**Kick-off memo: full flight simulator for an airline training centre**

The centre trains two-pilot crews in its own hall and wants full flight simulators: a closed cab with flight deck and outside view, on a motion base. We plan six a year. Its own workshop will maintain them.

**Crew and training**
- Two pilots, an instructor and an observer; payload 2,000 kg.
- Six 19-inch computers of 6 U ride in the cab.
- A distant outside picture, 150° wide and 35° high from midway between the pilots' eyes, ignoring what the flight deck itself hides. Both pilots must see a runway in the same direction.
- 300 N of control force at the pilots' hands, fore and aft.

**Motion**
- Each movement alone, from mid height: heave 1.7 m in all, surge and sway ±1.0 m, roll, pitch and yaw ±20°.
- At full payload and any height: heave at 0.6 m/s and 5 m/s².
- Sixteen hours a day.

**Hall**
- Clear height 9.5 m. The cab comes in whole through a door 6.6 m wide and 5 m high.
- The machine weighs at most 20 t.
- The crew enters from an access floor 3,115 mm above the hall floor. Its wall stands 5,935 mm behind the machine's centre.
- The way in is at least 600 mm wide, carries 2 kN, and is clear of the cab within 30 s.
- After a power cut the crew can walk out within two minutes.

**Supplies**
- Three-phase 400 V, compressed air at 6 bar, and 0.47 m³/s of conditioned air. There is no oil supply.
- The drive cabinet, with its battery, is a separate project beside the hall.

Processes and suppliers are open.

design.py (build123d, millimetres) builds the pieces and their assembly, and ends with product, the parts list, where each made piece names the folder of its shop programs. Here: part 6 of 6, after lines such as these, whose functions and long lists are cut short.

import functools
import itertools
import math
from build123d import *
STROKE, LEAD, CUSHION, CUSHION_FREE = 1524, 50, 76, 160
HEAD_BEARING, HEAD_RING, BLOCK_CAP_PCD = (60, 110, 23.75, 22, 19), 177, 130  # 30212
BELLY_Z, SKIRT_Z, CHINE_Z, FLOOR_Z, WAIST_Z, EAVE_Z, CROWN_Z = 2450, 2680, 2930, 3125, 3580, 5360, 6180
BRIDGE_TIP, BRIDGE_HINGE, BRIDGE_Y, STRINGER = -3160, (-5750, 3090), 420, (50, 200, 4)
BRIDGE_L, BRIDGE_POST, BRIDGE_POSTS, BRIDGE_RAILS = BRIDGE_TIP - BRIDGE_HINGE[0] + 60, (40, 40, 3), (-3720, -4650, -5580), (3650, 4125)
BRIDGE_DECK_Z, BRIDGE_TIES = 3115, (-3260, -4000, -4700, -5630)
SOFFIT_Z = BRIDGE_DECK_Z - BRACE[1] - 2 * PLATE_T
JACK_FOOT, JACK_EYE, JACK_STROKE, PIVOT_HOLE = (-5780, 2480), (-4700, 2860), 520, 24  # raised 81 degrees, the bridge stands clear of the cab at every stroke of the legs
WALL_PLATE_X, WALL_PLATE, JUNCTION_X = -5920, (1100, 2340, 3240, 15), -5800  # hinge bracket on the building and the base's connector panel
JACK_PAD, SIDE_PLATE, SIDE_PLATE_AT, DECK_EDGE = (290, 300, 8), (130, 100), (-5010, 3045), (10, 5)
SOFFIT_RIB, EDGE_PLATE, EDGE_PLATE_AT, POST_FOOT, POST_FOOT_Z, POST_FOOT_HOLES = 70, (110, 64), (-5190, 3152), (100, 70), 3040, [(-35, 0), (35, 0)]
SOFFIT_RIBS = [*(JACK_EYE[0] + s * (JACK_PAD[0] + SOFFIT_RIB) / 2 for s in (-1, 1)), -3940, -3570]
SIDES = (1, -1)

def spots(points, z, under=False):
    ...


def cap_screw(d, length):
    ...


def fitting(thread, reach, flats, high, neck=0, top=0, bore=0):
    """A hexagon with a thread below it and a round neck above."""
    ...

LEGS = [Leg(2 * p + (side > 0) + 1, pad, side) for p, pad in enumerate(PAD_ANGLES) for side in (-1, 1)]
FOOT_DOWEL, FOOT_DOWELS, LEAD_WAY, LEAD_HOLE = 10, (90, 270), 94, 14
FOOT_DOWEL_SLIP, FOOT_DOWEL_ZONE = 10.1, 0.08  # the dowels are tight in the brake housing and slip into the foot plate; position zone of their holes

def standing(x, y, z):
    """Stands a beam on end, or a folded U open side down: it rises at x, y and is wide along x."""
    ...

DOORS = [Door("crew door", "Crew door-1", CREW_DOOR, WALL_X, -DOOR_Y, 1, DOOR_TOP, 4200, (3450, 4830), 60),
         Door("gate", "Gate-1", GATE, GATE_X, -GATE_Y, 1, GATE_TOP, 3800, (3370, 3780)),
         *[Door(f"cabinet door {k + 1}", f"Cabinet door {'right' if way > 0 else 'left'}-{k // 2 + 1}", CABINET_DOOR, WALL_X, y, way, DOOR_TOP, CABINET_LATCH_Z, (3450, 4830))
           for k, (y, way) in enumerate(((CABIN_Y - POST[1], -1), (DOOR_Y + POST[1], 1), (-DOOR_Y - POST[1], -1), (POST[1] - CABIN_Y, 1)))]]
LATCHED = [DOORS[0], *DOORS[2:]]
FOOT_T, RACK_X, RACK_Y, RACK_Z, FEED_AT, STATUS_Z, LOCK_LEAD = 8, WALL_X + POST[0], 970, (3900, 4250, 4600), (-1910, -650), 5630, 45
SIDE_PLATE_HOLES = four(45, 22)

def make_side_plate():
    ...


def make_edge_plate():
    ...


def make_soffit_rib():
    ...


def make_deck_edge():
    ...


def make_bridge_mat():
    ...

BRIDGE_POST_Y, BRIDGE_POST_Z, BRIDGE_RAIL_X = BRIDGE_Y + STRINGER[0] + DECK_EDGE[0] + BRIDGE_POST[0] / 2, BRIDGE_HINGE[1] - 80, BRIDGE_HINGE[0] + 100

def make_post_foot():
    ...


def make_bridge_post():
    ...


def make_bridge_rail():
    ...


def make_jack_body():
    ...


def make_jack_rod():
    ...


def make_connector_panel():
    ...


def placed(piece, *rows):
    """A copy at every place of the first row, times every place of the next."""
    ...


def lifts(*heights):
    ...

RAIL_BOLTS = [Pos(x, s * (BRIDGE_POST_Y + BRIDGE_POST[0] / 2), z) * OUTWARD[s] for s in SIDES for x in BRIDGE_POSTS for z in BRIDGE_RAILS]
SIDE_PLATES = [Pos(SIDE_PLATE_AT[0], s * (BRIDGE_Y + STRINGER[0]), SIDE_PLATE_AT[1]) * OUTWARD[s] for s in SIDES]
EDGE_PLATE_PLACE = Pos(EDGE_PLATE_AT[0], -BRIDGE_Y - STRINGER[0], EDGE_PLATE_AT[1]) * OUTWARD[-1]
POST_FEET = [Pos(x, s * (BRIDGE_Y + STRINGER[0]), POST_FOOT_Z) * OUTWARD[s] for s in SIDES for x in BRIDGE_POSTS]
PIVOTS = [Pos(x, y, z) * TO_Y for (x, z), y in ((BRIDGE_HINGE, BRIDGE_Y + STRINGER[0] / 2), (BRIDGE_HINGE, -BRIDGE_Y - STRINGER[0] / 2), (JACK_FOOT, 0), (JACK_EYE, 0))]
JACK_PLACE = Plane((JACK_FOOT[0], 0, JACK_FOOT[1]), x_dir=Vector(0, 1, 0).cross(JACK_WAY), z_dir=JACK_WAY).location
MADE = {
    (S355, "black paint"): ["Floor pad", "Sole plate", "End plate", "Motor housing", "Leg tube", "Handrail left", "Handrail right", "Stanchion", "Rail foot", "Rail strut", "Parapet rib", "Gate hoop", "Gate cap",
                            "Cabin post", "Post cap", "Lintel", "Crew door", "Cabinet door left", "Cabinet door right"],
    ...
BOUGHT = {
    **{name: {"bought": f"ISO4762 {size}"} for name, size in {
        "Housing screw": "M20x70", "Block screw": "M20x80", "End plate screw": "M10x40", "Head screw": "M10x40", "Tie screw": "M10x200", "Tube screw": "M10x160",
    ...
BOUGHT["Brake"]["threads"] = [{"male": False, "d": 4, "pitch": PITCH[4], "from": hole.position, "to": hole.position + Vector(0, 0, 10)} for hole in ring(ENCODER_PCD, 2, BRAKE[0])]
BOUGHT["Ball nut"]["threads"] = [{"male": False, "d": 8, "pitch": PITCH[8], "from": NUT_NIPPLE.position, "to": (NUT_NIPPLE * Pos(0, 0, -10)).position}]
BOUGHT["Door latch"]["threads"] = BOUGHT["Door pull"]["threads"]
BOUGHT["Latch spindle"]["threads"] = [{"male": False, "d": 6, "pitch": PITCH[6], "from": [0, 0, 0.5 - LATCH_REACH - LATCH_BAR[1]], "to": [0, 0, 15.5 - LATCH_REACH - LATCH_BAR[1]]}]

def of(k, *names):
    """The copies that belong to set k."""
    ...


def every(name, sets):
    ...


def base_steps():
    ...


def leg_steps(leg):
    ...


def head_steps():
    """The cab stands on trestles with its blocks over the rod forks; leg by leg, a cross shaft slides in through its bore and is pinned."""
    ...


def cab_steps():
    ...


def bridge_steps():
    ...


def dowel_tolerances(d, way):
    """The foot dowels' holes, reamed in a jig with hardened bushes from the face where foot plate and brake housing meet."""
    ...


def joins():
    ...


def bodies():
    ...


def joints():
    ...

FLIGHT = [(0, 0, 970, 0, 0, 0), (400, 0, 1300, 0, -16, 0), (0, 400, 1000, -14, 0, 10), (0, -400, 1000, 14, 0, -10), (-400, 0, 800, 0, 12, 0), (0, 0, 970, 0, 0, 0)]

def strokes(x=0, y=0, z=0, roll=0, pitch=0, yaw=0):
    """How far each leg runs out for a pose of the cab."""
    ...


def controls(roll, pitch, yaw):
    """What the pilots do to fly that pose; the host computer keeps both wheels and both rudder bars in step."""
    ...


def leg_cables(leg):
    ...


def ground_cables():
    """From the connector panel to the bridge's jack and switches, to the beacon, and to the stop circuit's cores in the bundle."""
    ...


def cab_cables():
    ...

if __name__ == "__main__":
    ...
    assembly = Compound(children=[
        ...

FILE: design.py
        *placed(make_soffit_rib(), [Pos(x, 0, SOFFIT_Z) for x in SOFFIT_RIBS]),  # Soffit rib
        *placed(make_deck_edge(), [Pos(0, s * (BRIDGE_Y + STRINGER[0] + DECK_EDGE[0] / 2), BRIDGE_DECK_Z) for s in SIDES]),  # Deck edge
        *placed(make_side_plate(), SIDE_PLATES),  # Side plate
        EDGE_PLATE_PLACE * make_edge_plate(),  # Edge plate-1
        *placed(cap_screw(8, 16), [*SIDE_PLATES, EDGE_PLATE_PLACE], spots(SIDE_PLATE_HOLES, FOOT_T)),  # Plate screw
        *placed(make_post_foot(), POST_FEET),  # Post foot
        *placed(cap_screw(8, 16), POST_FEET, spots(POST_FOOT_HOLES, DECK_EDGE[0])),  # Post foot screw
        *placed(cap_screw(8, 60), POST_FEET, lifts(DECK_EDGE[0] + BRIDGE_POST[0])),  # Post bolt
        Pos(0, 0, BRIDGE_DECK_Z) * make_bridge_mat(),  # Bridge mat-1
        *placed(make_bridge_post(), [standing(x, s * BRIDGE_POST_Y, BRIDGE_POST_Z) for s in SIDES for x in BRIDGE_POSTS]),  # Bridge post
        *placed(make_bridge_rail(), [Pos(BRIDGE_RAIL_X, s * (BRIDGE_POST_Y - BRIDGE_POST[0]), z) for s in SIDES for z in BRIDGE_RAILS]),  # Bridge rail
        *placed(cap_screw(10, 90), RAIL_BOLTS),  # Rail bolt
        *placed(fitting(10, 0, 16, 8.4, bore=10), RAIL_BOLTS, lifts(-2 * BRIDGE_POST[0] - 8.4)),  # Rail nut
        JACK_PLACE * make_jack_body(),  # Jack body-1
        JACK_PLACE * make_jack_rod(),  # Jack rod-1

        Pos(JUNCTION_X, 0, 0) * make_connector_panel(),  # Connector panel-1
    ])

    product = {
        "name": "Full flight simulator on an electric six-leg motion base",
        "yearly": 6,
        "pieces": {**{name: {"folder": name.lower().replace(" ", "_"), "material": material, "finish": finish} for (material, finish), names in MADE.items() for name in names}, **BOUGHT},
        "bodies": bodies(),
        "joins": joins(),
        "tolerances": {"Foot plate": dowel_tolerances(FOOT_DOWEL_SLIP, -1), "Brake housing": dowel_tolerances(FOOT_DOWEL, 1)},
        "joints": joints(),
        "stops": [*({"joint": f"leg {leg.k}.slide", "at": 0, "between": of(leg.k, "Ball nut", "Retract cushion")} for leg in LEGS), {"joint": "jack", "at": 0, "between": ["Bridge heel-1", "Wall plate-1"]},
                  *({"joint": door.name, "at": at, "between": meeting} for n, door in enumerate(DOORS, 1) for at, meeting in ((0, [door.copy, f"Door contact-{n}"]), (90, [door.copy, of(n, "Hinge pin half")[0]]))),
                  *({"joint": f"{door.name} latch", "at": at, "between": of(n, "Latch spindle", "Door latch")} for n, door in enumerate(LATCHED, 1) for at in (0, 90))],
        "loops": [*({"between": ["cab", f"cross {leg.k}"], "at": leg.head + leg.head_axis * s * HEAD_RING, "axis": leg.head_axis} for leg in LEGS[1:] for s in SIDES),
                  {"between": ["jack rod", "bridge"], "at": PIVOTS[3].position, "axis": [0, 1, 0]}],
        "couples": [{"follows": f"screw {leg.k}", "drive": f"leg {leg.k}.slide", "ratio": -360 / LEAD, "between": of(leg.k, "Ball screw", "Ball nut"), "unit": True} for leg in LEGS],
        # 633 N m on a 50 mm lead at 90 % gives 71 kN; 0.64 m/s is 770 rpm; the brake's 800 N m holds 100 kN
        "drives": [*({"joint": f"leg {leg.k}.slide", "by": of(leg.k, "Stator", "Rotor"), "rated": 40000, "peak": 71000, "speed": 640, "brake": True} for leg in LEGS),
                   {"joint": "jack", "by": ["Jack body-1", "Jack rod-1"], "rated": 12000, "peak": 16000, "speed": 25, "brake": True},
                   {"joint": "gate bolt", "by": ["Gate lock-1", "Gate bolt-1"], "rated": 15, "peak": 30, "speed": 100},
                   {"joint": "columns", "by": ["Pitch loader-1", "Pitch loader shaft-1"], "rated": 400, "peak": 600, "speed": 120},
                   *({"joint": f"wheel {n}", "by": of(n, "Control column", "Control wheel"), "rated": 30, "peak": 50, "speed": 300} for n in (1, 2)),
                   *({"joint": f"pedals {n}", "by": of(n, "Yaw loader", "Yaw loader shaft"), "rated": 120, "peak": 180, "speed": 150} for n in (1, 2))],
        "tools": [{"on": "Cabin floor-1", "at": [0, 0, FLOOR_Z], "payload_kg": 2000}],  # what the 14 t gross moving load leaves over a 12 t cab
        # Supply, from the motion cabinet and the building through the connector panel:
        #   565 V DC link from 3 x 400 V 160 A: six servo drives of 45 A rated, 80 A peak; an orange 4 x 16 mm2 cable to each motor's terminals and earth screw
        #   24 V 20 A: a grey cable to each leg's brake board, which switches the brake (2.5 A) on two monitored channels and passes on encoder, winding sensor and
        #   both end switches; another to the beacon
        #   24 V 20 A: a black 2 x 4 mm2 cable to the bridge jack, from a reversing contactor; a lead to each of its switches, up and down
        #   3 x 400 V 32 A and data: the hanging bundle to the cab's power box. From there 400 V to pitch and yaw loaders; 230 V to racks, touch screens, projectors,
        #   sound and fan; 48 V 20 A by a cable each to both columns; 28 V 25 A to displays and flight deck panels; 24 V 5 A to status display and gate bolt
        #   Stop circuit, 24 V in two channels from the safety relay: by its own cable from the connector panel, in the bundle's sleeve, to terminals in the power box,
        #   and from these by a cable each to both stop buttons, to the door contacts and to the gate
        #   The safety relay enables the legs only with the bridge up on both its up switches, the doors shut and the gate bolt thrown; the bolt is drawn only with the bridge down
        #   A stop button, an open contact or a loss of mains takes the drives off the link; a 48 V battery in the cabinet then lowers the legs at 30 mm/s onto
        #   their cushions, drops the brakes, opens the dump valve and lowers the bridge. An end switch or a drive fault drops the brakes in 0.06 s, which stop a leg
        #   within 50 of the 83 mm that are left; a key switch then lifts them from the battery, and the cab sinks home with its motors on braking resistors.
        #   A dead brake is drawn off by hand through the foot plate; the ladder on the landing reaches the floor from any pose
        #   Air at 6 bar from the buffer tank: a black hose of 25 mm bore to each leg's port ring, 15 kN a leg. That lifts 61 kN parked and 79 kN at the top, of the
        #   92 kN that the empty cab and the legs' share weigh, so the cab always settles
        "cables": [*(cable for leg in LEGS for cable in leg_cables(leg)), *ground_cables(), *cab_cables()],
        "order": [*base_steps(), *(step for leg in LEGS for step in leg_steps(leg)), *bridge_steps(), *cab_steps(), *head_steps()],
        "show": [{"move": {"jack": JACK_STROKE, **strokes()}, "seconds": 1},
                 *({"move": strokes(*pose) | controls(*pose[3:]), "seconds": 0.8} for pose in FLIGHT)],
        "carries": [{"on": ["Cabin floor-1"], "newtons": 6000}, {"on": ["Landing-1"], "newtons": 2000}, {"on": ["Bridge mat-1"], "newtons": 2000}],
        "stands": False,
        "mounted": [*every("Floor anchor", 3), *every("Floor pad", 3), "Wall plate-1", "Connector panel-1"],
        "spec": {"grams": 16650000, "volts": 400},
    }
